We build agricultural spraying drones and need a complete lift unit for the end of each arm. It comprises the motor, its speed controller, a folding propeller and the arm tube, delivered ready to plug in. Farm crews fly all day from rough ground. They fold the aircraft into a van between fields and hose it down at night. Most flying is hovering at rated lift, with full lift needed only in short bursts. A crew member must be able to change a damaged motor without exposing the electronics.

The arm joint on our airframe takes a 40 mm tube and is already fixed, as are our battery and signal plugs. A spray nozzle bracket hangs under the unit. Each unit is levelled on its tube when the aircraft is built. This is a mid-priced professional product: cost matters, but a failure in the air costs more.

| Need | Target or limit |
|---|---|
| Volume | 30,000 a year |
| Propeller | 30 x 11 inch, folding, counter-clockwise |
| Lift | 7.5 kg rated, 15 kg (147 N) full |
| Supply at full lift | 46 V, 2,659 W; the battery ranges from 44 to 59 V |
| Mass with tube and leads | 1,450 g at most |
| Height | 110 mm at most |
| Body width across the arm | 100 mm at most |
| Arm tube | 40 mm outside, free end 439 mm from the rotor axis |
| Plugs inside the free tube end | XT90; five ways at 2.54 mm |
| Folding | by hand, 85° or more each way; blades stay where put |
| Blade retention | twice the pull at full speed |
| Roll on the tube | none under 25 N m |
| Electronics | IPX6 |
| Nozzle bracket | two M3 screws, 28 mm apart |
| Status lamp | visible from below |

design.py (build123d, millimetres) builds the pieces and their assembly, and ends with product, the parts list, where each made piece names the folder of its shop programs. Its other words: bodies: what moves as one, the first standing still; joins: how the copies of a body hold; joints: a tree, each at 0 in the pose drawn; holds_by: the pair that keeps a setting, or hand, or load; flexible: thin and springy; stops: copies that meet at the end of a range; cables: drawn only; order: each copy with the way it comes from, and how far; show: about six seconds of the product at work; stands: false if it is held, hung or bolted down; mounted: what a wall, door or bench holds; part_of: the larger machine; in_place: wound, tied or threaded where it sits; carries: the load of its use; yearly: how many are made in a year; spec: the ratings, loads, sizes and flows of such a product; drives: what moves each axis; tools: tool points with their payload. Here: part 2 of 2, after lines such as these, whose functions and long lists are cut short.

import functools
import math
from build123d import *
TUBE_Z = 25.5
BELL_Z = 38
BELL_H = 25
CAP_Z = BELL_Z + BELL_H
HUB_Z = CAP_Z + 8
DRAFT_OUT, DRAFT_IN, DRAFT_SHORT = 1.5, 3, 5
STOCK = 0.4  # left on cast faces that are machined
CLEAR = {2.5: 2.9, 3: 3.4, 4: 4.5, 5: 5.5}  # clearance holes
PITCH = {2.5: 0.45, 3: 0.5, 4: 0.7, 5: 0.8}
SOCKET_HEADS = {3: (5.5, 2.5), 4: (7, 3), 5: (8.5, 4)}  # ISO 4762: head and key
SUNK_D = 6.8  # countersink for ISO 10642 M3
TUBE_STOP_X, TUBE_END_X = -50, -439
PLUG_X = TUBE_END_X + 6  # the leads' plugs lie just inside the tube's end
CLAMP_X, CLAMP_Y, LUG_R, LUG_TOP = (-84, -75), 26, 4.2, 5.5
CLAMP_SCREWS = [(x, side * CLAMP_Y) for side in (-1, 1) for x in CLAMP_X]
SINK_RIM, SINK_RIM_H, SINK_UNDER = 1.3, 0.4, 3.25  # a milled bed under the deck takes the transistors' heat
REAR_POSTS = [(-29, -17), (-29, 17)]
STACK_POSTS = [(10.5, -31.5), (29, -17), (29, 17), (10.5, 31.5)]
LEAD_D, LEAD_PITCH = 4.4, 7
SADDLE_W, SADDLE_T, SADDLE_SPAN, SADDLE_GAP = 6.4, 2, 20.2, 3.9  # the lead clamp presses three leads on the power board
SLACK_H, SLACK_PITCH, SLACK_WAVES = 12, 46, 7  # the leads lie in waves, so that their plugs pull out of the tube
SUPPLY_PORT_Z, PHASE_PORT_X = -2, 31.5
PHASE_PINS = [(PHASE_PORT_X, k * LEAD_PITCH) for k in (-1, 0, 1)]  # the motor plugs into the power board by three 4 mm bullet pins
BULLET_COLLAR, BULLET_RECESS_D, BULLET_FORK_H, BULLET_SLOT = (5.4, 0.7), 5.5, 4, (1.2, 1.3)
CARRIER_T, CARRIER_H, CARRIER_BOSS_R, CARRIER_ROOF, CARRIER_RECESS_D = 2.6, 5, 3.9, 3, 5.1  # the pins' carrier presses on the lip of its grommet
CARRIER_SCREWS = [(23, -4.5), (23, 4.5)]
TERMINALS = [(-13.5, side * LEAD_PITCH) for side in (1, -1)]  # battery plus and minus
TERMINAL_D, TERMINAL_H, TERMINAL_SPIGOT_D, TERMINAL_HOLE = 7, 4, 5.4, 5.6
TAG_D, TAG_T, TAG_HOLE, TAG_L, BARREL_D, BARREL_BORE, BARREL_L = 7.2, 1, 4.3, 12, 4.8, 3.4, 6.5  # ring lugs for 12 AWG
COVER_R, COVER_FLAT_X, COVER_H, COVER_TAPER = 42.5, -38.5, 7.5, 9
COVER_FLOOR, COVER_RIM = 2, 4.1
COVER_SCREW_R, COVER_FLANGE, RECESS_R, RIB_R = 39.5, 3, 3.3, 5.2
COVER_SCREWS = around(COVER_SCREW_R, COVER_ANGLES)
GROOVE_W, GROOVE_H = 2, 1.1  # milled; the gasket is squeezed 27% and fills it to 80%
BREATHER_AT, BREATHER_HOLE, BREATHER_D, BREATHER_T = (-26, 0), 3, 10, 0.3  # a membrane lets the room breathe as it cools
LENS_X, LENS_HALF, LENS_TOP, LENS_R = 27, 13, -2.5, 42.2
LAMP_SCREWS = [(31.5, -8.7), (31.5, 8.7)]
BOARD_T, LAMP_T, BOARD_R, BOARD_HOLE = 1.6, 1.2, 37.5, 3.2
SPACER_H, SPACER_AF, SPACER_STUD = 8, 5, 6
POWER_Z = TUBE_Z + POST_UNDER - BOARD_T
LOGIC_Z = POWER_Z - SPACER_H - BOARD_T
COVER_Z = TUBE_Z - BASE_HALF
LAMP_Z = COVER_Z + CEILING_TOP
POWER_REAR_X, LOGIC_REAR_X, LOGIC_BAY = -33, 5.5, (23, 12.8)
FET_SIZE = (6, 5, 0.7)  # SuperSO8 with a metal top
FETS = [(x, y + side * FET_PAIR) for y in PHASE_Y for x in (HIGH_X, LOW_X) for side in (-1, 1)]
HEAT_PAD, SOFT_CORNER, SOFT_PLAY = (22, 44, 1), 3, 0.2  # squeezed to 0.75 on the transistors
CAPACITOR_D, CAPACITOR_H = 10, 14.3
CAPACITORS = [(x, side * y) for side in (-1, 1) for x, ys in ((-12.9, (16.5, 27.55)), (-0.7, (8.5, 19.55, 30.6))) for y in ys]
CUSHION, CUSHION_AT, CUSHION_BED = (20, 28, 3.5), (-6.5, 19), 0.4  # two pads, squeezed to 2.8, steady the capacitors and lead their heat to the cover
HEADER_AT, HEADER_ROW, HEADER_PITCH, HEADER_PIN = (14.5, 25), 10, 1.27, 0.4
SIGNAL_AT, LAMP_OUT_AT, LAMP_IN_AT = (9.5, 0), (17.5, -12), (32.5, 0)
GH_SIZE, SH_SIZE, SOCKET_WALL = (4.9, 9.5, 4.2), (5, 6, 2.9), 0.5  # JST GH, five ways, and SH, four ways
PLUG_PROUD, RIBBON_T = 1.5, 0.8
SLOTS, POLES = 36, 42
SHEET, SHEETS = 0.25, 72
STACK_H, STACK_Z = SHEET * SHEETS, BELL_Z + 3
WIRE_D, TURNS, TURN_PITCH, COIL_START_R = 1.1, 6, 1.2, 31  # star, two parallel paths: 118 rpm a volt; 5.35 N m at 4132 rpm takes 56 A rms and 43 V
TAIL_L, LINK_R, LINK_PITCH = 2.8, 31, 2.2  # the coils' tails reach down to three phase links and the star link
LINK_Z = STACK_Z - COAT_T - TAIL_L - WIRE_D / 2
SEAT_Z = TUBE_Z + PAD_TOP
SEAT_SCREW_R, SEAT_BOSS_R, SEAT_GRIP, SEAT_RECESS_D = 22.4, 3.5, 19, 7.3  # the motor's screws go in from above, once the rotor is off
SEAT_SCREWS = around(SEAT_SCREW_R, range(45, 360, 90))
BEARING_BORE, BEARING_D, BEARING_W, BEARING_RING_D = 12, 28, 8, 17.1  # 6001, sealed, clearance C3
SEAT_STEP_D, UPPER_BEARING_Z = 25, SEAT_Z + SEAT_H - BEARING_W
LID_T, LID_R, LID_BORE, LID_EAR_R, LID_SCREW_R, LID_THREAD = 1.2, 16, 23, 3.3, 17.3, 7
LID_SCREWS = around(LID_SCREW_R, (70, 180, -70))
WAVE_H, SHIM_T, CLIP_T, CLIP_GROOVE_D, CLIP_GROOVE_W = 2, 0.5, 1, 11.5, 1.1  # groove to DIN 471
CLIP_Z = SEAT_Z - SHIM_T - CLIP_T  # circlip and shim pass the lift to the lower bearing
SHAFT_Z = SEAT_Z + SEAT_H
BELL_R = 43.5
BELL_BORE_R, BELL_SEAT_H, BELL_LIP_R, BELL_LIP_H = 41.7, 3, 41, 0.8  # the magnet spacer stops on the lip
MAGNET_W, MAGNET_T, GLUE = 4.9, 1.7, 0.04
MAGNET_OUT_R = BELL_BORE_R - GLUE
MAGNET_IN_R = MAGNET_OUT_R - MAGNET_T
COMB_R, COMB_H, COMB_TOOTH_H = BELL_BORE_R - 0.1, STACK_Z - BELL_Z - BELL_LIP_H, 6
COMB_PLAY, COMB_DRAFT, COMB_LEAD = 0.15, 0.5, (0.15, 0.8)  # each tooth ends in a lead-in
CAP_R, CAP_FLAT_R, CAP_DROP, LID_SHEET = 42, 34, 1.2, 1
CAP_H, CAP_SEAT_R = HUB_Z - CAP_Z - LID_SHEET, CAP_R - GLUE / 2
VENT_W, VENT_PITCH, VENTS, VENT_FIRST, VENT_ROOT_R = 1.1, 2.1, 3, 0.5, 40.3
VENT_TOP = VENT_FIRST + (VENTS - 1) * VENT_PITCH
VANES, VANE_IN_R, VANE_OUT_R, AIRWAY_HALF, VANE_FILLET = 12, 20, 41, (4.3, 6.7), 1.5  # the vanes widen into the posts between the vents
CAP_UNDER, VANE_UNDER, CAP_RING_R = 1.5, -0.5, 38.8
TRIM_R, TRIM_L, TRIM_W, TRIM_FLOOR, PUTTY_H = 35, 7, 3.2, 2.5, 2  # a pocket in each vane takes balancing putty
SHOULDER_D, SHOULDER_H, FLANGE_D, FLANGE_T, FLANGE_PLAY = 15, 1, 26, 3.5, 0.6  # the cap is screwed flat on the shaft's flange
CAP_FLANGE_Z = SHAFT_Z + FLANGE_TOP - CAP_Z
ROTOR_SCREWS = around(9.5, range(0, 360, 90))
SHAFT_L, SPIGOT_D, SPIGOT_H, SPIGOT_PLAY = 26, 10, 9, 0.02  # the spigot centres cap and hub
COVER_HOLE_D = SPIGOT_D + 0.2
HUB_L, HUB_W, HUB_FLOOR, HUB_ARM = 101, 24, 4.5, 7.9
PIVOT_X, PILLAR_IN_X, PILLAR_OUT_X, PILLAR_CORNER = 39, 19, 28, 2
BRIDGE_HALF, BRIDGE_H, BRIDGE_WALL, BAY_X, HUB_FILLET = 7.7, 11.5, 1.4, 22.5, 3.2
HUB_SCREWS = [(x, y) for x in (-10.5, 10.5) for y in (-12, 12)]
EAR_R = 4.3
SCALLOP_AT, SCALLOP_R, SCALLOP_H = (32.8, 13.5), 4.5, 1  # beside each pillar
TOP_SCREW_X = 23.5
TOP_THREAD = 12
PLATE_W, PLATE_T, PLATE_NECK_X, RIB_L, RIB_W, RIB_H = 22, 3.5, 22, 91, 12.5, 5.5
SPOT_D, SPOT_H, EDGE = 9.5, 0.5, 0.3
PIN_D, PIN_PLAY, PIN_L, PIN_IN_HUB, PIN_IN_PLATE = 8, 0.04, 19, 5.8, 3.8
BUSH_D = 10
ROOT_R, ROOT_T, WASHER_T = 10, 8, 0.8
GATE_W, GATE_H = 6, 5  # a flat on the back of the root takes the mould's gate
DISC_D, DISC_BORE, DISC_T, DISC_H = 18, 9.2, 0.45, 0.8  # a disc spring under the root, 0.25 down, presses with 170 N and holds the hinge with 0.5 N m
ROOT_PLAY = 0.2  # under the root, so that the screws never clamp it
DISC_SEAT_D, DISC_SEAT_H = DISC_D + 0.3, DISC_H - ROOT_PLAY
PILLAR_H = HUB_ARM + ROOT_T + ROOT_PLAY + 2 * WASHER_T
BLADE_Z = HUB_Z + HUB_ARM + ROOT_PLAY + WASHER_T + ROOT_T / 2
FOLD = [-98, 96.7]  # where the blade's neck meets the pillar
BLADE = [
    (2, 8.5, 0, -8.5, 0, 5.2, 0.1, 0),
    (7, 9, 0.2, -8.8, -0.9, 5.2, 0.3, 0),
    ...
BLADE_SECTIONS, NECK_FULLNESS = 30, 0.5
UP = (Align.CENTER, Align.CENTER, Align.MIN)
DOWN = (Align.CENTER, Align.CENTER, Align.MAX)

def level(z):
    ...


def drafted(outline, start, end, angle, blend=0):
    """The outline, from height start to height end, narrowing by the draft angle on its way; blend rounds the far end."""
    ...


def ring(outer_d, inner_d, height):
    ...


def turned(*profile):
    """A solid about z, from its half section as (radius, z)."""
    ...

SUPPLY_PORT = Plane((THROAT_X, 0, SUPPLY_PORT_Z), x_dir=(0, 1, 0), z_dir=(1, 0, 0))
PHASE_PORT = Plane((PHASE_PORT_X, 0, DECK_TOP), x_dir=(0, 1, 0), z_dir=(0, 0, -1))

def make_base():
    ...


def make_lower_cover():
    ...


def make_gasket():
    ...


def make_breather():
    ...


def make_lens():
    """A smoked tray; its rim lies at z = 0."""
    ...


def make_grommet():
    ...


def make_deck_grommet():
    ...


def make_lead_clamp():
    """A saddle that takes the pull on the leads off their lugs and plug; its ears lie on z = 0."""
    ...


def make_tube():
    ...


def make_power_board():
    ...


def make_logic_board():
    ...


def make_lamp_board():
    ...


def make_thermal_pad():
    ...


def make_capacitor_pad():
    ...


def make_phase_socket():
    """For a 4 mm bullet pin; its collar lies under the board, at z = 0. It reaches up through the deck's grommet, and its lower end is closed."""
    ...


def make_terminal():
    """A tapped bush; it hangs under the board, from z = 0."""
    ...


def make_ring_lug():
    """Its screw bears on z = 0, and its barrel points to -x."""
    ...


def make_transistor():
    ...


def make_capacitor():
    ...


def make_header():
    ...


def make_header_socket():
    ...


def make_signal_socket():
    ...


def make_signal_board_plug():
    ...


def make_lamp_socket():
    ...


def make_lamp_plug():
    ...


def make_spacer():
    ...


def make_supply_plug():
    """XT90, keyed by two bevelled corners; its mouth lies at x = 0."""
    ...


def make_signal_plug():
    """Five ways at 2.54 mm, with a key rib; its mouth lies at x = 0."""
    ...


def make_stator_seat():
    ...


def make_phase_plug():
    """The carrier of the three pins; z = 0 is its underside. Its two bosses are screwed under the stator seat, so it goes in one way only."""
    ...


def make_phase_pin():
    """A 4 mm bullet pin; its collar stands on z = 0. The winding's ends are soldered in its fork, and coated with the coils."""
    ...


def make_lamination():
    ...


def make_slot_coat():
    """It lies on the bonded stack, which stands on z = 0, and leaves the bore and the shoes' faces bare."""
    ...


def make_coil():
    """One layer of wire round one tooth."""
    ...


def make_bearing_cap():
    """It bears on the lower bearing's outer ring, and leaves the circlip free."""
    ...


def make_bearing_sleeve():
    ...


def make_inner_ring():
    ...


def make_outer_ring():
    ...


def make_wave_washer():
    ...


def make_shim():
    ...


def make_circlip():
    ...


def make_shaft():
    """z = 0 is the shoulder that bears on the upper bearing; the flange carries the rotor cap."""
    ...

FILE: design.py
def make_bell():
    return turned((BELL_LIP_R + 0.3, 0), (BELL_R - 0.4, 0), (BELL_R, 0.4), (BELL_R, BELL_H - 0.4), (BELL_R - 0.4, BELL_H), (CAP_R + 0.3, BELL_H), (CAP_R, BELL_H - 0.3),
                  (CAP_R, BELL_H - BELL_SEAT_H), (BELL_BORE_R, BELL_H - BELL_SEAT_H - 0.3), (BELL_BORE_R, BELL_LIP_H), (BELL_LIP_R, BELL_LIP_H), (BELL_LIP_R, 0.3))


def make_magnet():
    with BuildPart() as magnet:
        with BuildSketch():
            Circle(MAGNET_OUT_R)
            Circle(MAGNET_IN_R, mode=Mode.SUBTRACT)
            Rectangle(2 * BELL_R, MAGNET_W, align=(Align.MIN, Align.CENTER), mode=Mode.INTERSECT)
        extrude(amount=STACK_H)
    return magnet.part


def make_magnet_spacer():
    """A ring whose teeth guide the magnets to their places; they stand on z = 0."""
    lean, half, (lead_w, lead_h) = COMB_TOOTH_H * math.tan(math.radians(COMB_DRAFT)), (MAGNET_W + COMB_PLAY) / 2, COMB_LEAD
    flank = [(half, 0), (half + lean, COMB_TOOTH_H - lead_h), (half + lean + lead_w, COMB_TOOTH_H)]
    with BuildPart() as spacer:
        add(turned((MAGNET_IN_R, -COMB_H), (COMB_R, -COMB_H), (COMB_R, 0), (COMB_R - 1.2 * lean, COMB_TOOTH_H), (MAGNET_IN_R + 1.2 * lean, COMB_TOOTH_H), (MAGNET_IN_R, 0)))
        with BuildPart(mode=Mode.PRIVATE) as pocket:
            with BuildSketch(Plane.YZ):
                Polygon(*flank, *[(-y, z) for y, z in flank[::-1]], align=None)
            extrude(amount=2 * MAGNET_T, both=True)
        with PolarLocations(MAGNET_IN_R + MAGNET_T / 2, POLES):
            add(pocket.part, mode=Mode.SUBTRACT)
    return spacer.part


def vane_window():
    """The air's way between two vanes."""
    inner, outer = AIRWAY_HALF
    with BuildSketch() as window:
        Polygon((VANE_IN_R, -inner), (VANE_OUT_R + 1, -outer), (VANE_OUT_R + 1, outer), (VANE_IN_R, inner), align=None)
        Circle(VANE_OUT_R, mode=Mode.INTERSECT)
        fillet([v for v in window.vertices() if abs(v.Y) > 1], VANE_FILLET)
    return window.sketch


def trim_pocket():
    with BuildSketch() as outline:
        with Locations((TRIM_R, 0)):
            SlotOverall(TRIM_L, TRIM_W)
    return drafted(outline.sketch, CAP_H + STOCK, TRIM_FLOOR, DRAFT_IN)


def cap_underside():
    """The casting's underside from the axis to the rim, as (radius, z)."""
    foot = -BELL_SEAT_H - STOCK
    return [(0, CAP_UNDER), (VANE_IN_R + 3, CAP_UNDER), (VANE_IN_R + 10, VANE_UNDER), (CAP_RING_R, VANE_UNDER), (CAP_RING_R + 0.3, foot), (CAP_R + STOCK, foot)]


@functools.cache
def cap_casting():
    top, foot = CAP_H + STOCK, -BELL_SEAT_H - STOCK
    with BuildPart() as cap:
        add(turned(*cap_underside(), (CAP_R + 2 * STOCK, top - CAP_DROP), (CAP_FLAT_R, top), (0, top)))
        with Locations((0, 0, CAP_UNDER)):  # cored for the bore and the flange's recess
            Cone(SPIGOT_D / 2 - 2 * STOCK, SPIGOT_D / 2 - STOCK, top - CAP_UNDER, align=UP, mode=Mode.SUBTRACT)
            Cone(FLANGE_D / 2, FLANGE_D / 2 - 0.1, CAP_FLANGE_Z - CAP_UNDER - STOCK, align=UP, mode=Mode.SUBTRACT)
        with BuildSketch() as windows:
            with PolarLocations(0, VANES, 180 / VANES):
                add(vane_window())
        add(drafted(windows.sketch, top, foot, DRAFT_IN), mode=Mode.SUBTRACT)
        with PolarLocations(0, VANES):
            add(trim_pocket(), mode=Mode.SUBTRACT)
    return cap.part


def make_rotor_cap():
    """A twelve-vane fan, which throws the cooling air out through three grooves in its rim."""
    bore, recess = SPIGOT_D / 2, (FLANGE_D + FLANGE_PLAY) / 2
    slope = CAP_DROP / (CAP_R - CAP_FLAT_R)
    with BuildPart() as cap:
        add(cap_casting())
        add(turned((recess, -BELL_SEAT_H), (CAP_SEAT_R - 0.15, -BELL_SEAT_H), (CAP_SEAT_R, 0.3 - BELL_SEAT_H), (CAP_SEAT_R, VENT_TOP), (VENT_ROOT_R, VENT_TOP),
                   (VENT_ROOT_R, CAP_H - slope * (VENT_ROOT_R - CAP_FLAT_R)), (CAP_FLAT_R, CAP_H), (bore, CAP_H), (bore, CAP_FLANGE_Z + 0.5), (bore + 0.5, CAP_FLANGE_Z),
                   (recess, CAP_FLANGE_Z)), mode=Mode.INTERSECT)
        with Locations(*[(0, 0, VENT_FIRST + k * VENT_PITCH) for k in range(VENTS - 1)]):
            add(ring(2 * BELL_R, 2 * VENT_ROOT_R, VENT_W), mode=Mode.SUBTRACT)
        with Locations(*HUB_SCREWS):
            Hole(3 / 2)
        with Locations(*[(x, y, CAP_H) for x, y in ROTOR_SCREWS]):
            CounterSinkHole(CLEAR[3] / 2, SUNK_D / 2, counter_sink_angle=90)
    return cap.part


def make_balance_putty():
    """Which pockets take it, and how much, differs from rotor to rotor."""
    with BuildPart() as putty:
        add(trim_pocket())
        split(bisect_by=level(TRIM_FLOOR + PUTTY_H), keep=Keep.BOTTOM)
    return putty.part


def make_rotor_cover():
    with BuildPart() as cover:
        add(turned((0, 0), (CAP_FLAT_R, 0), (CAP_R, -CAP_DROP), (CAP_R, LID_SHEET - CAP_DROP), (CAP_FLAT_R, LID_SHEET), (0, LID_SHEET)))
        Hole(COVER_HOLE_D / 2)
        with Locations(*HUB_SCREWS):
            Hole(CLEAR[3] / 2)
    return cover.part


# ---------------------------------------------------------------- propeller


def hub_outline(grow=0):
    with BuildSketch() as outline:
        SlotOverall(HUB_L + 2 * grow, HUB_W + 2 * grow)
        with Locations(*HUB_SCREWS):
            Circle(EAR_R + grow)
        fillet([v for v in outline.vertices() if abs(v.X) < PILLAR_IN_X and abs(abs(v.Y) - HUB_W / 2 - grow) < 0.01], HUB_FILLET - grow)
    return outline.sketch


def bridge_outline():
    """The two pillars and the bridge between them."""
    with BuildSketch() as outline:
        RectangleRounded(2 * PILLAR_OUT_X, HUB_W, PILLAR_CORNER)
        with Locations(*[(0, side * (BRIDGE_HALF + HUB_W / 2)) for side in (-1, 1)]):
            RectangleRounded(2 * BAY_X, HUB_W, HUB_FILLET, mode=Mode.SUBTRACT)
    return outline.sketch


def bridge_pocket():
    with BuildSketch() as outline:
        RectangleRounded(2 * (PILLAR_IN_X - 0.5), 2 * (BRIDGE_HALF - BRIDGE_WALL), HUB_FILLET)
    return outline.sketch


def pin_hole(depth):
    """A blind seat for a pivot pin, with its lead-in; it goes down from z = 0."""
    return turned((0, 0), (0, -depth), (PIN_D / 2, -depth), (PIN_D / 2, -EDGE), (PIN_D / 2 + EDGE, 0))


def make_hub():
    with BuildPart() as hub:
        extrude(hub_outline(), HUB_FLOOR)
        chamfer(hub.edges().group_by(Axis.Z)[0], EDGE)
        with BuildSketch(level(HUB_FLOOR)):  # arms
            SlotOverall(HUB_L, HUB_W)
            Rectangle(2 * (PILLAR_OUT_X - PILLAR_CORNER), HUB_W, mode=Mode.SUBTRACT)
        extrude(amount=HUB_ARM - HUB_FLOOR)
        extrude(bridge_outline().moved(Pos(Z=HUB_FLOOR)), PILLAR_H - HUB_FLOOR)
        with Locations((0, 0, BRIDGE_H)):
            Box(2 * PILLAR_IN_X, HUB_W, PILLAR_H, align=UP, mode=Mode.SUBTRACT)
        extrude(bridge_pocket().moved(Pos(Z=HUB_FLOOR)), BRIDGE_H, mode=Mode.SUBTRACT)
        Hole(SPIGOT_D / 2)
        Cone(SPIGOT_D / 2 + 0.5, SPIGOT_D / 2, 0.5, align=UP, mode=Mode.SUBTRACT)
        with Locations(*HUB_SCREWS):
            Hole(CLEAR[3] / 2)
        with Locations((-PIVOT_X, 0, HUB_ARM), (PIVOT_X, 0, HUB_ARM)):
            Cylinder(DISC_SEAT_D / 2, DISC_SEAT_H, align=DOWN, mode=Mode.SUBTRACT)
            with Locations((0, 0, -DISC_SEAT_H)):
                add(pin_hole(PIN_IN_HUB - DISC_SEAT_H), mode=Mode.SUBTRACT)
        with Locations((0, 0, HUB_ARM)):
            with GridLocations(2 * SCALLOP_AT[0], 2 * SCALLOP_AT[1], 2, 2):
                Cylinder(SCALLOP_R, SCALLOP_H, align=DOWN, mode=Mode.SUBTRACT)
        with Locations((-TOP_SCREW_X, 0, PILLAR_H), (TOP_SCREW_X, 0, PILLAR_H)):
            Hole(5 / 2, TOP_THREAD)
    return hub.part


def plate_outline():
    with BuildSketch() as outline:
        SlotOverall(HUB_L, PLATE_W)
        with Locations(*[(0, side * (RIB_W + PLATE_W) / 2) for side in (-1, 1)]):
            RectangleRounded(2 * PLATE_NECK_X, PLATE_W, HUB_FILLET, mode=Mode.SUBTRACT)
        fillet([v for v in outline.vertices() if abs(abs(v.X) - PLATE_NECK_X) < 0.01 and abs(abs(v.Y) - PLATE_W / 2) < 0.01], 1.5)
    return outline.sketch


def rib_outline():
    with BuildSketch() as outline:
        SlotOverall(RIB_L, RIB_W)
    return outline.sketch


def make_top_plate():
    with BuildPart() as plate:
        extrude(plate_outline(), PLATE_T)
        chamfer(plate.edges().group_by(Axis.Z)[0], EDGE)
        extrude(rib_outline().moved(Pos(Z=PLATE_T)), RIB_H - PLATE_T)
        chamfer(plate.edges().group_by(Axis.Z)[-1], EDGE)
        with Locations((-TOP_SCREW_X, 0, RIB_H), (TOP_SCREW_X, 0, RIB_H)):
            CounterBoreHole(CLEAR[5] / 2, SPOT_D / 2, SPOT_H)
        with Locations((-PIVOT_X, 0), (PIVOT_X, 0)):
            add(pin_hole(PIN_IN_PLATE), rotation=(180, 0, 0), mode=Mode.SUBTRACT)
    return plate.part


def blade_rows():
    """Sections that lie closer toward root and tip, on smooth curves through the table."""
    rates = [[(v - u) / (b[0] - a[0]) for u, v in zip(a, b)] for a, b in zip(BLADE, BLADE[1:])]
    slopes = [rates[0], *([2 * p * q / (p + q) if p * q > 0 else 0 for p, q in zip(a, b)] for a, b in zip(rates, rates[1:])), rates[-1]]
    rows = []
    for i in range(BLADE_SECTIONS):
        share = i / (BLADE_SECTIONS - 1)
        x = BLADE[0][0] + (BLADE[-1][0] - BLADE[0][0]) * (share - 0.7 * math.sin(2 * math.pi * share) / (2 * math.pi))
        k = max(k for k in range(len(BLADE) - 1) if BLADE[k][0] <= x)
        step = BLADE[k + 1][0] - BLADE[k][0]
        t = (x - BLADE[k][0]) / step
        rows.append([(1 + 2 * t) * (1 - t) ** 2 * a + t * (1 - t) ** 2 * step * p + t * t * (3 - 2 * t) * b + t * t * (t - 1) * step * q
                     for a, b, p, q in zip(BLADE[k], BLADE[k + 1], slopes[k], slopes[k + 1])])
    return rows


def camber_point(row, share):
    """The point of a section's middle line at this share of the chord from the leading edge."""
    x, lead_y, lead_z, trail_y, trail_z, _, camber, _ = row
    return Vector(x, lead_y + (trail_y - lead_y) * share, lead_z + (trail_z - lead_z) * share + 4 * camber * share * (1 - share))


def aerofoil(row, points=20):
    """A thick section is fuller toward its edges, which makes the neck strong."""
    thickness, taper = row[5], row[7]
    full = NECK_FULLNESS * max(0, thickness - BLADE[5][5]) / (BLADE[0][5] - BLADE[5][5])
    turns = [2 * math.pi * (k / points + 0.75) for k in range(points)]
    rises = [math.sin(a) * (1 + taper * math.cos(a) + full * math.cos(a) ** 2) for a in turns]
    outline = [camber_point(row, (1 - math.cos(a)) / 2) + Vector(0, 0, thickness / 2 * rise / max(rises)) for a, rise in zip(turns, rises)]
    return Face(Wire(Edge.make_spline(outline, periodic=True, parameters=list(range(points + 1)))))


@functools.cache
def make_blade():
    """Counter-clockwise, 30 x 11 inch."""
    with BuildPart() as blade:
        loft([aerofoil(row) for row in blade_rows()])
        add(turned((0, -ROOT_T / 2), (ROOT_R - 0.1, -ROOT_T / 2), (ROOT_R, 0), (ROOT_R - 0.1, ROOT_T / 2), (0, ROOT_T / 2)))
        with Locations((-ROOT_R, 0, 0)):  # the gate's flat
            Box(2, GATE_W, GATE_H, align=(Align.MIN, Align.CENTER, Align.CENTER))
        Hole(BUSH_D / 2)
    return blade.part


def make_blade_bush():
    """Plain outside, so that it leaves no notch in the root that is moulded round it."""
    with BuildPart() as bush:
        Cylinder(BUSH_D / 2, ROOT_T)
        Hole(PIN_D / 2)
    return bush.part


def make_friction_spring():
    """DIN 2093 C18, as it sits; its inner edge stands on z = 0."""
    return turned((DISC_BORE / 2, 0), (DISC_D / 2, DISC_H - DISC_T), (DISC_D / 2, DISC_H), (DISC_BORE / 2, DISC_T))


def make_blade_washer():
    return ring(2 * ROOT_R, PIN_D + 0.3, WASHER_T)


def make_pivot_pin():
    with BuildPart() as pin:
        Cylinder((PIN_D - PIN_PLAY) / 2, PIN_L, align=UP)
        chamfer(pin.edges().filter_by(GeomType.CIRCLE), 0.5)
    return pin.part


# ---------------------------------------------------------------- screws


def screw(d, length, head, key, socket):
    """head: its half section from the shank outward; socket: the depth of the key's hole."""
    with BuildPart() as part:
        add(turned((0, -length), (0.38 * d, -length), (d / 2, 0.12 * d - length), *head, (0, head[-1][1])))
        with BuildSketch(level(head[-1][1])):
            RegularPolygon(key / 2, 6, major_radius=False)
        extrude(amount=-socket, mode=Mode.SUBTRACT)
    return part.part


def cap_screw(d, length):
    head, key = SOCKET_HEADS[d]
    return screw(d, length, [(d / 2, 0), (head / 2, 0), (head / 2, 0.9 * d), (head / 2 - 0.1 * d, d)], key, 0.55 * d)


def make_top_screw():
    return cap_screw(5, 14)


def make_hub_screw():
    return cap_screw(3, 10)


def make_clamp_screw():
    return cap_screw(4, 12)


def make_cover_screw():
    return cap_screw(3, 8)


def make_motor_screw():
    return cap_screw(4, 25)


def make_terminal_screw():
    return cap_screw(4, 6)


def make_rotor_screw():
    return screw(3, 8, [(1.5, -1.86), (3.36, 0)], 2, 1.3)


def button_screw(length):
    return screw(3, length, [(1.5, 0), (2.85, 0), (2.85, 0.25), (2.6, 0.66), (1.3, 1.65)], 2, 1)


def make_board_screw():
    return button_screw(6)


def make_lead_clamp_screw():
    return button_screw(8)


def small_button_screw(length):
    return screw(2.5, length, [(1.25, 0), (2.35, 0), (2.35, 0.2), (2.1, 0.55), (1.05, 1.35)], 1.5, 0.8)


def make_bearing_cap_screw():
    return small_button_screw(6)


def make_phase_plug_screw():
    return small_button_screw(8)


def make_lamp_screw():
    return screw(2.2, 6.5, [(1.1, 0), (2, 0), (2, 0.7), (1.2, 1.6)], 1.5, 1)


FLIP = (180, 0, 0)
PIVOTS = (PIVOT_X, -PIVOT_X)
CARRIER_Z, TAG_Z, FLOOR_Z = SEAT_Z - CARRIER_H, POWER_Z - TERMINAL_H - TAG_T, COVER_Z - COVER_H + COVER_FLOOR
HEAT_PAD_Z = (POWER_Z + BOARD_T + FET_SIZE[2] + TUBE_Z + SINK_UNDER - HEAT_PAD[2]) / 2  # the soft pads are drawn free, midway between what squeezes them
CUSHION_Z = (FLOOR_Z - CUSHION_BED + POWER_Z - CAPACITOR_H - CUSHION[2]) / 2
SIGNAL_PLACE = Location((*SIGNAL_AT, LOGIC_Z + BOARD_T))
LAMP_PLACES = [Location((*LAMP_OUT_AT, LOGIC_Z), FLIP), Location((*LAMP_IN_AT, LAMP_Z + LAMP_T))]

if __name__ == "__main__":
    lamination, coil, magnet, blade = make_lamination(), make_coil(), make_magnet(), make_blade()
    transistor, capacitor, washer = make_transistor(), make_capacitor(), make_blade_washer()
    on_base = Location((0, 0, TUBE_Z))
    assembly = Compound(children=[
        Location((TUBE_END_X, 0, TUBE_Z), (0, 90, 0)) * make_tube(),  # Tube-1
        on_base * make_base(),  # Base-1
        *[Location((x, y, TUBE_Z + LUG_TOP)) * make_clamp_screw() for x, y in CLAMP_SCREWS],  # Clamp screw
        on_base * SUPPLY_PORT.location * make_grommet(),  # Grommet-1
        on_base * PHASE_PORT.location * make_deck_grommet(),  # Deck grommet-1
        Location((0, 0, COVER_Z)) * make_lower_cover(),  # Lower cover-1
        Location((0, 0, COVER_Z - GROOVE_H / 2)) * make_gasket(),  # Gasket-1
        Location((*BREATHER_AT, FLOOR_Z)) * make_breather(),  # Breather-1
        *[Location((CUSHION_AT[0], side * CUSHION_AT[1], CUSHION_Z)) * make_capacitor_pad() for side in (-1, 1)],  # Capacitor pad
        *[Location((x, y, COVER_Z - COVER_FLANGE), FLIP) * make_cover_screw() for x, y in COVER_SCREWS],  # Cover screw
        Location((0, 0, COVER_Z + LENS_TOP)) * make_lens(),  # Lens-1
        Location((0, 0, LAMP_Z)) * make_lamp_board(),  # Lamp board-1
        *[Location((x, y, LAMP_Z + LAMP_T)) * make_lamp_screw() for x, y in LAMP_SCREWS],  # Lamp screw
        Location((0, 0, POWER_Z)) * make_power_board(),  # Power board-1
        *[Location((x, y, POWER_Z + BOARD_T)) * transistor for x, y in FETS],  # Transistor
        Location((0, 0, HEAT_PAD_Z)) * make_thermal_pad(),  # Thermal pad-1
        *[Location((x, y, POWER_Z)) * capacitor for x, y in CAPACITORS],  # Capacitor
        Location((*HEADER_AT, POWER_Z)) * make_header(),  # Header-1
        *[Location((x, y, POWER_Z)) * make_phase_socket() for x, y in PHASE_PINS],  # Phase socket
        *[Location((x, y, POWER_Z)) * make_terminal() for x, y in TERMINALS],  # Terminal
        *[Location((x, y, TAG_Z)) * make_ring_lug() for x, y in TERMINALS],  # Ring lug
        *[Location((x, y, TAG_Z), FLIP) * make_terminal_screw() for x, y in TERMINALS],  # Terminal screw
        Location((REAR_POSTS[0][0], 0, POWER_Z), FLIP) * make_lead_clamp(),  # Lead clamp-1
        *[Location((x, y, POWER_Z - SADDLE_T), FLIP) * make_lead_clamp_screw() for x, y in REAR_POSTS],  # Lead clamp screw
        *[Location((x, y, POWER_Z)) * make_spacer() for x, y in STACK_POSTS],  # Spacer
        Location((0, 0, LOGIC_Z)) * make_logic_board(),  # Logic board-1
        Location((*HEADER_AT, LOGIC_Z + BOARD_T)) * make_header_socket(),  # Header socket-1
        SIGNAL_PLACE * make_signal_socket(),  # Signal socket-1
        SIGNAL_PLACE * make_signal_board_plug(),  # Signal board plug-1
        *[place * make_lamp_socket() for place in LAMP_PLACES],  # Lamp socket
        *[place * make_lamp_plug() for place in LAMP_PLACES],  # Lamp plug
        *[Location((x, y, LOGIC_Z), FLIP) * make_board_screw() for x, y in STACK_POSTS],  # Board screw
        Location((PLUG_X, 0, TUBE_Z - 5)) * make_supply_plug(),  # Supply plug-1
        Location((PLUG_X, 0, TUBE_Z + 5)) * make_signal_plug(),  # Signal plug-1
        Location((0, 0, SEAT_Z)) * make_stator_seat(),  # Stator seat-1
        *[Location((x, y, SEAT_Z + SEAT_GRIP)) * make_motor_screw() for x, y in SEAT_SCREWS],  # Motor screw
        Location((0, 0, CARRIER_Z)) * make_phase_plug(),  # Phase plug-1
        *[Location((x, y, CARRIER_Z), (0, 0, 90 if y else 0)) * make_phase_pin() for x, y in PHASE_PINS],  # Phase pin
        *[Location((x, y, SEAT_Z - CARRIER_ROOF), FLIP) * make_phase_plug_screw() for x, y in CARRIER_SCREWS],  # Phase plug screw
        *[Location((0, 0, STACK_Z + k * SHEET)) * lamination for k in range(SHEETS)],  # Lamination
        Location((0, 0, STACK_Z)) * make_slot_coat(),  # Slot coat-1
        *[Location((0, 0, STACK_Z + STACK_H / 2), (0, 0, 360 * k / SLOTS)) * coil for k in range(SLOTS)],  # Coil
        *[Location((0, 0, z)) * make_outer_ring() for z in (SEAT_Z, UPPER_BEARING_Z)],  # Bearing outer ring
        *[Location((0, 0, z)) * make_inner_ring() for z in (SEAT_Z, UPPER_BEARING_Z)],  # Bearing inner ring
        Location((0, 0, SEAT_Z - LID_T)) * make_bearing_cap(),  # Bearing cap-1
        *[Location((x, y, SEAT_Z - LID_T), FLIP) * make_bearing_cap_screw() for x, y in LID_SCREWS],  # Bearing cap screw
        Location((0, 0, SHAFT_Z)) * make_shaft(),  # Shaft-1
        Location((0, 0, SEAT_Z + BEARING_W)) * make_bearing_sleeve(),  # Bearing sleeve-1
        Location((0, 0, UPPER_BEARING_Z - WAVE_H)) * make_wave_washer(),  # Wave washer-1
        Location((0, 0, CLIP_Z + CLIP_T)) * make_shim(),  # Shim-1
        Location((0, 0, CLIP_Z)) * make_circlip(),  # Circlip-1
        Location((0, 0, CAP_Z)) * make_rotor_cap(),  # Rotor cap-1
        *[Location((x, y, CAP_Z + CAP_H)) * make_rotor_screw() for x, y in ROTOR_SCREWS],  # Rotor screw
        Location((0, 0, CAP_Z)) * make_balance_putty(),  # Balance putty-1
        Location((0, 0, BELL_Z)) * make_bell(),  # Bell-1
        *[Location((0, 0, STACK_Z), (0, 0, 360 * k / POLES)) * magnet for k in range(POLES)],  # Magnet
        Location((0, 0, STACK_Z)) * make_magnet_spacer(),  # Magnet spacer-1
        Location((0, 0, CAP_Z + CAP_H)) * make_rotor_cover(),  # Rotor cover-1
        Location((0, 0, HUB_Z)) * make_hub(),  # Hub-1
        *[Location((x, y, HUB_Z + HUB_FLOOR)) * make_hub_screw() for x, y in HUB_SCREWS],  # Hub screw
        *[Location((x, 0, HUB_Z + HUB_ARM - PIN_IN_HUB)) * make_pivot_pin() for x in PIVOTS],  # Pivot pin
        *[Location((x, 0, z)) * washer for z in (HUB_Z + HUB_ARM + ROOT_PLAY, BLADE_Z + ROOT_T / 2) for x in PIVOTS],  # Blade washer
        *[Location((x, 0, BLADE_Z), (0, 0, turn)) * blade for x, turn in zip(PIVOTS, (0, 180))],  # Blade
        *[Location((x, 0, BLADE_Z)) * make_blade_bush() for x in PIVOTS],  # Blade bush
        *[Location((x, 0, HUB_Z + HUB_ARM - DISC_SEAT_H)) * make_friction_spring() for x in PIVOTS],  # Friction spring
        Location((0, 0, HUB_Z + PILLAR_H)) * make_top_plate(),  # Top plate-1
        *[Location((x, 0, HUB_Z + PILLAR_H + RIB_H - SPOT_H)) * make_top_screw() for x in (TOP_SCREW_X, -TOP_SCREW_X)],  # Top screw
    ])


def copies(name, count, first=1):
    return [f"{name}-{k}" for k in range(first, first + count)]


def put(names, way, travel):
    return {"put": names, "from": way, "travel": travel}


def tapped(d, start, end, male=False):
    return {"male": male, "d": d, "pitch": PITCH[d], "from": start, "to": end}


def made(folder, material, finish):
    return {"folder": folder, "material": material, "finish": finish}


def bought(name, material, finish, grams, **more):
    return {"bought": name, "material": material, "finish": finish, "grams": grams, **more}


ABOVE, BELOW, REAR, FRONT = [0, 0, 1], [0, 0, -1], [-1, 0, 0], [1, 0, 0]
BLACK, ANODISED = "#1d1d1f paint", "black anodised"

LAMINATIONS, COILS, MAGNETS = copies("Lamination", SHEETS), copies("Coil", SLOTS), copies("Magnet", POLES)
UNDER_POWER_BOARD = [*copies("Capacitor", len(CAPACITORS)), *copies("Phase socket", 3), *copies("Terminal", 2), "Header-1"]
LEAD_Z, LAMP_TAIL = TUBE_Z + SUPPLY_PORT_Z, SH_SIZE[0] / 2 + PLUG_PROUD


def cable(d, finish, *way):
    return {"d": d, "finish": finish, "through": [["base", place, heading] for place, heading in way]}


def along_tube(y):
    """A lead's way from the lead clamp through the grommet and down the tube."""
    waves = [([TUBE_STOP_X - (k + 0.8) * SLACK_PITCH, y, TUBE_Z + SLACK_H * (-1) ** k], REAR) for k in range(SLACK_WAVES)]
    return [([REAR_POSTS[0][0] + SADDLE_W / 2, y, LEAD_Z], REAR), ([TUBE_STOP_X, y, LEAD_Z], REAR), *waves]


def supply_lead(side, finish):
    return cable(LEAD_D, finish, ([TERMINALS[0][0] - TAG_L, side * LEAD_PITCH, LEAD_Z], REAR), *along_tube(side * LEAD_PITCH), ([PLUG_X + 30, side * 5.5, TUBE_Z - 5], REAR))


def lamp_core(y, finish):
    """One core of the lamp's ribbon, y from its middle; it makes a service loop under the logic board."""
    (out_x, out_y), middle = LAMP_OUT_AT, SH_SIZE[2] / 2
    return cable(RIBBON_T, finish, ([out_x - LAMP_TAIL, out_y - y, LOGIC_Z - middle], REAR), ([out_x - LAMP_TAIL + out_y / 2 - y, out_y / 2, LOGIC_Z - 2.5], [0, 1, 0]),
                 ([out_x - LAMP_TAIL, y, LOGIC_Z - 3], FRONT), ([LOGIC_BAY[0] - 2, y, LOGIC_Z - 2], FRONT), ([LAMP_IN_AT[0] - LAMP_TAIL, y, LAMP_Z + LAMP_T + middle], FRONT))


def winding_link(k):
    """An arc of wire under the stator. Links 0 to 2 leave the forks of the phase pins, each away from the other pins; link 3 is the star point."""
    radius, sense = LINK_R + (0, 3, 1, 2)[k] * LINK_PITCH, -1 if k == 0 else 1
    turns = [sense * math.radians(a) for a in range(30, 331, 30)]
    way = [([radius * math.cos(a), radius * math.sin(a), LINK_Z], [-sense * math.sin(a), sense * math.cos(a), 0]) for a in turns]
    if k < 3:
        fork = [*PHASE_PINS[k], CARRIER_Z + BULLET_FORK_H - BULLET_SLOT[1] / 2]
        way = [(fork, [0, sense, 0]), *way] if k != 1 else [(fork, FRONT), ([radius, LEAD_PITCH, fork[2]], [0, 1, 0]), *way]
    return cable(WIRE_D, "copper", *way)


product = {
    "name": "Drone lift unit: motor, speed controller, folding 30 inch propeller and arm tube",
    "yearly": 30000,
    "pieces": {
        "Base": made("base", "aluminium A380", BLACK),
        "Lower cover": made("lower_cover", "aluminium A380", BLACK),
        "Gasket": made("gasket", "silicone", "dark grey rubber"),
        "Grommet": made("grommet", "silicone", "black rubber"),
        "Deck grommet": made("deck_grommet", "silicone", "black rubber"),
        "Lead clamp": made("lead_clamp", "PA6-GF30", "black plastic"),
        "Lens": made("lens", "PC", "#2a2a2d plastic"),
        "Thermal pad": made("thermal_pad", "silicone", "#7f9fc0 rubber"),  # filled with ceramic, 6 W/m K
        "Capacitor pad": made("capacitor_pad", "silicone", "#7f9fc0 rubber"),  # a very soft, filled gap pad
        "Phase plug": made("phase_plug", "PBT-GF30", "black plastic"),
        "Bearing sleeve": made("bearing_sleeve", "stainless steel 303", "stainless steel"),
        "Power board": made("power_board", "FR4", "green plastic"),
        "Logic board": made("logic_board", "FR4", "green plastic"),
        "Lamp board": made("lamp_board", "FR4", "white plastic"),
        "Stator seat": made("stator_seat", "aluminium 6061-T6", "aluminium"),
        "Lamination": made("lamination", "electrical steel NO25", "steel"),
        "Coil": {**made("coil", "copper", "copper"), "flexible": True},
        "Bearing cap": made("bearing_cap", "aluminium 5052-H32", "aluminium"),
        "Shaft": made("shaft", "stainless steel 420", "stainless steel"),
        "Rotor cap": made("rotor_cap", "aluminium A380", BLACK),
        "Rotor cover": made("rotor_cover", "aluminium 5052-H32", ANODISED),
        "Bell": made("bell", "mild steel S235", BLACK),
        "Magnet spacer": made("magnet_spacer", "PA6-GF30", "black plastic"),
        "Hub": made("hub", "aluminium 6061-T6", ANODISED),
        "Top plate": made("top_plate", "aluminium 6061-T6", ANODISED),
        "Blade": made("blade", "PA6-GF30", "#303032 plastic"),
        "Blade bush": made("blade_bush", "phosphor bronze", "bronze"),
        "Blade washer": made("blade_washer", "acetal (POM)", "black plastic"),
        "Pivot pin": made("pivot_pin", "stainless steel 420", "stainless steel"),
        "Tube": bought("carbon fibre tube 40 x 37, 3K twill, ground and clear coated", "carbon fibre", "#28282a plastic", 108),
        "Magnet": bought("NdFeB arc magnet N45SH 18 x 4.9 x 1.7", "NdFeB", "nickel", 1.12),
        "Bearing outer ring": {"bought": "BEARING 6001"},
        "Bearing inner ring": {"bought": "BEARING 6001"},
        "Wave washer": bought("wave spring washer for a 28 mm bearing, free height 3.05, 67 N at 2", "spring steel", "blackened steel", 0.5),
        "Shim": bought("shim washer DIN 988 12 x 18 x 0.5", "spring steel", "steel", 0.55),
        "Circlip": bought("circlip DIN 471 12 x 1", "spring steel", "blackened steel", 0.6, flexible=True),
        "Transistor": bought("MOSFET BSC040N10NS5SC, 100 V 4 mOhm, cooled through its metal top, 0.9 K/W", "epoxy", "black plastic", 0.1),
        "Capacitor": bought("hybrid polymer capacitor 68 uF 80 V, 10 x 14, 3.5 A ripple", "aluminium", "aluminium", 1.8),
        "Header": bought("pin header 2 x 10, 1.27 mm", "PA6", "black plastic", 0.3),
        "Header socket": bought("socket strip 2 x 10, 1.27 mm, 4.4 high", "PA6", "black plastic", 0.3),
        "Spacer": bought("hexagon spacer M3 x 8, male and female", "brass", "brass", 1.5,
                         threads=[tapped(3, [0, 0, 0], [0, 0, SPACER_STUD], True), tapped(3, [0, 0, -SPACER_H], [0, 0, SPACER_STUD - SPACER_H])]),
        "Supply plug": bought("XT90 plug, 90 A", "PA6", "yellow plastic", 8),
        "Signal plug": bought("keyed plug, 5 ways at 2.54 mm", "PA6", "black plastic", 1.2),
        "Signal socket": bought("JST SM05B-GHS-TB socket", "PA6", "white plastic", 0.2),
        "Signal board plug": bought("JST GHR-05V-S plug", "PA6", "white plastic", 0.1),
        "Lamp socket": bought("JST SM04B-SRSS-TB socket", "PA6", "white plastic", 0.1),
        "Lamp plug": bought("JST SHR-04V-S-B plug", "PA6", "white plastic", 0.05),
        "Phase pin": bought("gold-plated 4 mm bullet pin with knurled shank and solder fork, 70 A", "brass", "gold", 1.3),
        "Phase socket": bought("gold-plated board socket for a 4 mm bullet pin, closed below, 70 A", "brass", "gold", 0.8),
        "Terminal": bought("tinned M4 screw terminal for reflow, 85 A", "brass", "tin", 1, threads=[tapped(4, [0, 0, -TERMINAL_H], [0, 0, BOARD_T - 0.2])]),
        "Ring lug": bought("tinned crimp ring lug M4 for 12 AWG", "copper", "tin", 0.9),
        "Breather": bought("self-adhesive vent membrane on a polyester carrier, 10 mm, IP67", "PET", "white plastic", 0.02),
        "Slot coat": bought("insulating epoxy resin for stator slots, class F", "epoxy resin", "#2e7d4f plastic", 4.5),
        "Balance putty": bought("two-part epoxy balancing putty", "epoxy", "blue plastic", 0.07),
        "Friction spring": bought("disc spring DIN 2093 C18 x 9.2 x 0.45, free height 1.05, 170 N at 0.8", "stainless spring steel 301", "stainless steel", 0.66),
        "Top screw": {"bought": "ISO4762 M5x14", "finish": "stainless steel"},
        "Hub screw": {"bought": "ISO4762 M3x10", "finish": "blackened steel"},
        "Clamp screw": {"bought": "ISO4762 M4x12", "finish": "stainless steel"},
        "Cover screw": {"bought": "ISO4762 M3x8", "finish": "blackened steel"},
        "Motor screw": {"bought": "ISO4762 M4x25", "finish": "stainless steel"},
        "Rotor screw": {"bought": "ISO10642 M3x8", "finish": "stainless steel"},
        "Terminal screw": {"bought": "ISO4762 M4x6", "finish": "zinc steel"},
        "Phase plug screw": {"bought": "ISO7380 M2.5x8", "finish": "stainless steel"},
        "Board screw": {"bought": "ISO7380 M3x6"},
        "Lead clamp screw": {"bought": "ISO7380 M3x8"},
        "Bearing cap screw": {"bought": "ISO7380 M2.5x6", "finish": "stainless steel"},
        "Lamp screw": {"bought": "TAPPING 2.2x6.5"},
    },
    "bodies": {
        "base": ["Base-1"],
        "rotor": ["Shaft-1", "Rotor cap-1", "Rotor cover-1", "Bell-1", "Magnet spacer-1", "Balance putty-1", "Hub-1", "Top plate-1", "Bearing sleeve-1", "Shim-1", "Circlip-1",
                  *MAGNETS, *copies("Bearing inner ring", 2), *copies("Rotor screw", 4), *copies("Hub screw", 4), *copies("Top screw", 2), *copies("Pivot pin", 2),
                  *copies("Blade washer", 4), *copies("Friction spring", 2)],
        "blade A": ["Blade-1", "Blade bush-1"],
        "blade B": ["Blade-2", "Blade bush-2"],
    },
    "joins": [
        # Every screw in metal takes thread locker, which is not listed as a join
        # The slackened clamp lets the unit roll about the tube to be levelled; that setting is no joint here
        ["Tube-1", "Base-1", "clamp"],  # 1 N m on each screw, and no more, holds 40 N m; the airframe's builder rivets it through the hole on top
        *[[name, "Base-1", "press"] for name in ("Grommet-1", "Deck grommet-1")],
        *[[name, "Lower cover-1", "glue"] for name in ("Lens-1", "Breather-1")],
        *[[name, "Power board-1", "solder"] for name in [*copies("Transistor", len(FETS)), *UNDER_POWER_BOARD]],
        *[[f"Phase pin-{k}", holder, "press"] for k in (1, 2, 3) for holder in ("Phase plug-1", f"Phase socket-{k}")],
        ["Header socket-1", "Logic board-1", "solder"],
        ["Signal board plug-1", "Signal socket-1", "press"],  # this plug also has a latch
        *[[f"Lamp plug-{k}", f"Lamp socket-{k}", "press"] for k in (1, 2)],
        ["Signal socket-1", "Logic board-1", "solder"],
        ["Lamp socket-1", "Logic board-1", "solder"],
        ["Lamp socket-2", "Lamp board-1", "solder"],
        ["Bearing outer ring-1", "Stator seat-1", "glue"],  # retaining compound keeps it from creeping when the seat is hot
        ["Lamination-1", "Stator seat-1", "glue"],  # the whole stack is bonded to the seat, and the coils are varnished to the stack
        *[[upper, lower, "glue"] for lower, upper in zip(LAMINATIONS, LAMINATIONS[1:])],  # bonding varnish
        ["Slot coat-1", "Lamination-1", "glue"],
        ["Balance putty-1", "Rotor cap-1", "glue"],
        *[[name, "Shaft-1", "press"] for name in copies("Bearing inner ring", 2)],
        ["Circlip-1", "Shaft-1", "snap"],
        *[[name, "Bell-1", "glue"] for name in ["Rotor cap-1", "Magnet spacer-1", *MAGNETS]],
        *[[f"Blade bush-{k}", f"Blade-{k}", "overmould"] for k in (1, 2)],
    ],
    "joints": [
        {"name": "rotor", "type": "hinge", "on": "base", "moves": "rotor", "at": [0, 0, UPPER_BEARING_Z], "axis": ABOVE},
        *[{"name": f"fold {name}", "type": "hinge", "on": "rotor", "moves": f"blade {name}", "at": [x, 0, BLADE_Z], "axis": ABOVE, "range": FOLD,
           "holds_by": [f"Blade washer-{k + 1}", f"Blade-{k + 1}"]} for k, (name, x) in enumerate(zip("AB", PIVOTS))],
    ],
    "stops": [{"joint": f"fold {name}", "at": end, "between": [f"Blade-{k + 1}", "Hub-1"]} for k, name in enumerate("AB") for end in FOLD],
    "drives": [{"joint": "rotor", "by": [LAMINATIONS[SHEETS // 2], "Magnet-1"], "rated": 2.65, "peak": 5.35, "speed": 4132 * 6, "brake": False}],
    "tools": [{"on": "Hub-1", "at": [0, 0, BLADE_Z], "payload_kg": 7.5}],
    # Rails
    #   Battery, 46 V (44 to 59), 58 A at full throttle: XT90 plug and two 12 AWG leads, with ring lugs on the power board's terminals. Fuse and anti-spark socket are the aircraft's.
    #     Ten capacitors, 680 uF, bear 35 A of ripple; the bridge draws 16 A in hover and 32 A at full lift on 59 V. Two 60 V suppressors clamp the bus.
    #   12 V, 1 A: LM5164 on the power board; it feeds the gate drivers and, by the header, the logic board and the lamp.
    #   3.3 V, 0.2 A: AP63203 on the logic board; it feeds the controller and the CAN transceiver.
    # Loads and inputs
    #   Motor, 2659 W, 56 A rms at most: three half bridges of paired 100 V transistors, each with an LM5109B driver; three bullet pins, in sockets that reach up through the deck's grommet.
    #     Each transistor then loses 3 W, and stands 25 K over the deck through its metal top and the thermal pad.
    #   Rotor angle: no encoder; it is worked out from three shunts, each sensed at both ends through the header by an INA181. Bus voltage and heat sensor come the same way.
    #   Lamp, 12 V, 40 mA: three transistors on the logic board, and a four-way ribbon with a service loop.
    #   Throttle pulse, speed pulse and CAN: five-way signal cable through the tube; 10 ohms in its ground keep the battery's current out of it.
    #   Stop: the unit has no brake and no button. Its gates fall low on loss of throttle, and the aircraft's battery plug cuts the supply.
    "cables": [
        supply_lead(1, "red rubber"),
        supply_lead(-1, "black rubber"),
        cable(LEAD_D, "grey rubber", ([SIGNAL_AT[0] - GH_SIZE[0] / 2 - PLUG_PROUD, 0, LOGIC_Z + BOARD_T + GH_SIZE[2] / 2], REAR), *along_tube(0),
              ([PLUG_X + 34, 0, TUBE_Z + 5], REAR), ([PLUG_X + 16, 0, TUBE_Z + 5], REAR)),
        *[winding_link(k) for k in range(4)],
        *[lamp_core(k - 1.5, f"{colour} plastic") for k, colour in enumerate(("blue", "green", "red", "white"))],
    ],
    "order": [
        put(["Base-1"], ABOVE, 0),
        put(["Deck grommet-1"], ABOVE, 20),
        {"group": "power stage", "steps": [  # all of it is reflowed, tested and lacquered outside the housing
            put(["Power board-1"], ABOVE, 0),
            put(copies("Transistor", len(FETS)), ABOVE, 10),
            put(UNDER_POWER_BOARD, BELOW, 20),
            put(["Thermal pad-1"], ABOVE, 10),
        ]},
        put(["@power stage"], BELOW, 35),
        put(copies("Spacer", 4), BELOW, 30),
        # The harness comes crimped and tested, with its grommet on the leads; lugs and board plug pass the open port one by one
        *[{"put": [f"Ring lug-{k}"], "path": [[-9, 0, 0], [0, -side * 3.5, 0], [-85, 0, 0]]} for k, side in ((1, 1), (2, -1))],
        put(copies("Terminal screw", 2), BELOW, 25),
        put(["Grommet-1"], REAR, 70),
        {"group": "logic", "steps": [
            put(["Logic board-1"], ABOVE, 0),
            put(["Signal socket-1", "Header socket-1"], ABOVE, 10),
            put(["Lamp socket-1"], BELOW, 10),
            put(["Signal board plug-1"], REAR, 10),
        ]},
        put(["@logic"], BELOW, 25),
        put(copies("Board screw", 4), BELOW, 25),
        put(["Lead clamp-1"], BELOW, 20),
        put(copies("Lead clamp screw", 2), BELOW, 30),
        put(["Lamp plug-1"], REAR, 6),
        {"group": "cover", "steps": [
            put(["Lower cover-1"], ABOVE, 0),
            put(["Lens-1"], BELOW, 15),
            put(["Lamp board-1"], ABOVE, 10),
            put(["Lamp socket-2"], ABOVE, 10),
            put(copies("Lamp screw", 2), ABOVE, 15),
            put(["Lamp plug-2"], REAR, 10),
            put(["Gasket-1", "Breather-1", *copies("Capacitor pad", 2)], ABOVE, 10),
        ]},
        put(["@cover"], BELOW, 25),
        put(copies("Cover screw", 4), BELOW, 20),
        {"group": "stator", "steps": [
            put(["Stator seat-1"], ABOVE, 0),
            put(["Bearing outer ring-1", "Bearing inner ring-1"], BELOW, 20),
            put(["Bearing cap-1"], BELOW, 12),
            put(copies("Bearing cap screw", 3), BELOW, 15),
            {"group": "core", "steps": [  # the die drops the sheets into a keyed nest, where they are baked to one block; it is coated, wound and varnished by itself
                *[put([name], ABOVE, 30) for name in LAMINATIONS],
                {"put": ["Slot coat-1"], "in_place": "poured"},
                {"put": COILS[::2], "in_place": "wound"},
                {"put": COILS[1::2], "in_place": "wound"},
            ]},
            put(["@core"], ABOVE, 35),
            {"group": "plug", "steps": [put(["Phase plug-1"], ABOVE, 0), put(copies("Phase pin", 3), BELOW, 10)]},
            put(["@plug"], BELOW, 15),
            put(copies("Phase plug screw", 2), BELOW, 25),
            put(["Bearing sleeve-1", "Wave washer-1"], ABOVE, 25),
            {"group": "spindle", "steps": [put(["Shaft-1"], ABOVE, 0), put(["Bearing outer ring-2", "Bearing inner ring-2"], BELOW, 35)]},
            put(["@spindle"], ABOVE, 35),  # an anvil backs the lower inner ring, and the press stops on the sleeve
            put(["Shim-1"], BELOW, 12),
            put(["Circlip-1"], BELOW, 12),
        ]},
        put(["@stator"], ABOVE, 30),  # it plugs into the shut controller, and comes off again the same way
        put(copies("Motor screw", 4), ABOVE, 40),
        {"group": "bell", "steps": [
            put(["Bell-1"], ABOVE, 0),
            put(["Magnet spacer-1"], ABOVE, 30),
            put(MAGNETS[::2], ABOVE, 30),  # the north poles first, which keep each other apart
            put(MAGNETS[1::2], ABOVE, 30),
            put(["Rotor cap-1"], ABOVE, 15),
            put(["Balance putty-1"], ABOVE, 10),  # on a balancing machine, to grade G6.3 at 4132 rpm
        ]},
        put(["@bell"], ABOVE, 45),  # in a guide, against the magnets' pull
        put(copies("Rotor screw", 4), ABOVE, 15),
        put(["Rotor cover-1"], ABOVE, 15),
        put(["Hub-1"], ABOVE, 15),
        put(copies("Hub screw", 4), ABOVE, 30),
        put(copies("Pivot pin", 2), ABOVE, 25),
        put(copies("Friction spring", 2), ABOVE, 20),
        put(copies("Blade washer", 2), ABOVE, 20),
        # Each blade is moulded round its bush, not slid on
        *[{"group": f"moulding {k}", "steps": [put([f"Blade bush-{k}"], ABOVE, 0), put([f"Blade-{k}"], ABOVE, 15)]} for k in (1, 2)],
        *[put([f"@moulding {k}"], ABOVE, 25) for k in (1, 2)],  # a pair that is matched on a moment scale to 4 g mm
        put(copies("Blade washer", 2, 3), ABOVE, 15),
        put(["Top plate-1"], ABOVE, 15),
        put(copies("Top screw", 2), ABOVE, 25),
        put(["Supply plug-1", "Signal plug-1"], REAR, 40),
        put(["Tube-1"], REAR, 400),
        put(copies("Clamp screw", 4), ABOVE, 20),
    ],
    "show": [
        {"move": {"fold A": 90, "fold B": -90}, "seconds": 1.2},
        {"move": {"fold A": 0, "fold B": 0}, "seconds": 1.2},
        {"light": True, "seconds": 0.4},
        {"move": {"rotor": 180}, "seconds": 1},
        {"move": {"rotor": 1800}, "seconds": 3, "steady": True},
    ],
    "carries": [{"on": ["Hub-1"], "newtons": 147, "way": ABOVE}],
    "stands": False,
    "mounted": ["Tube-1"],
    "part_of": "multirotor drone",
    # The unit weighs 1100 g with its propeller and leads; the tube adds an estimated 110 g. The controller's room is sealed to IPX6 and breathes through a membrane; the motor is open.
    "spec": {"grams": 1210, "size": [820, 88, 99], "volts": 46, "watts": 2659, "ip": 6,
             "loads": [{"on": "Blade-1", "newtons": 1800, "way": FRONT, "at": [PIVOT_X + 21, 0, BLADE_Z]}, {"joint": "rotor", "newton_metres": 5.35}]},
}
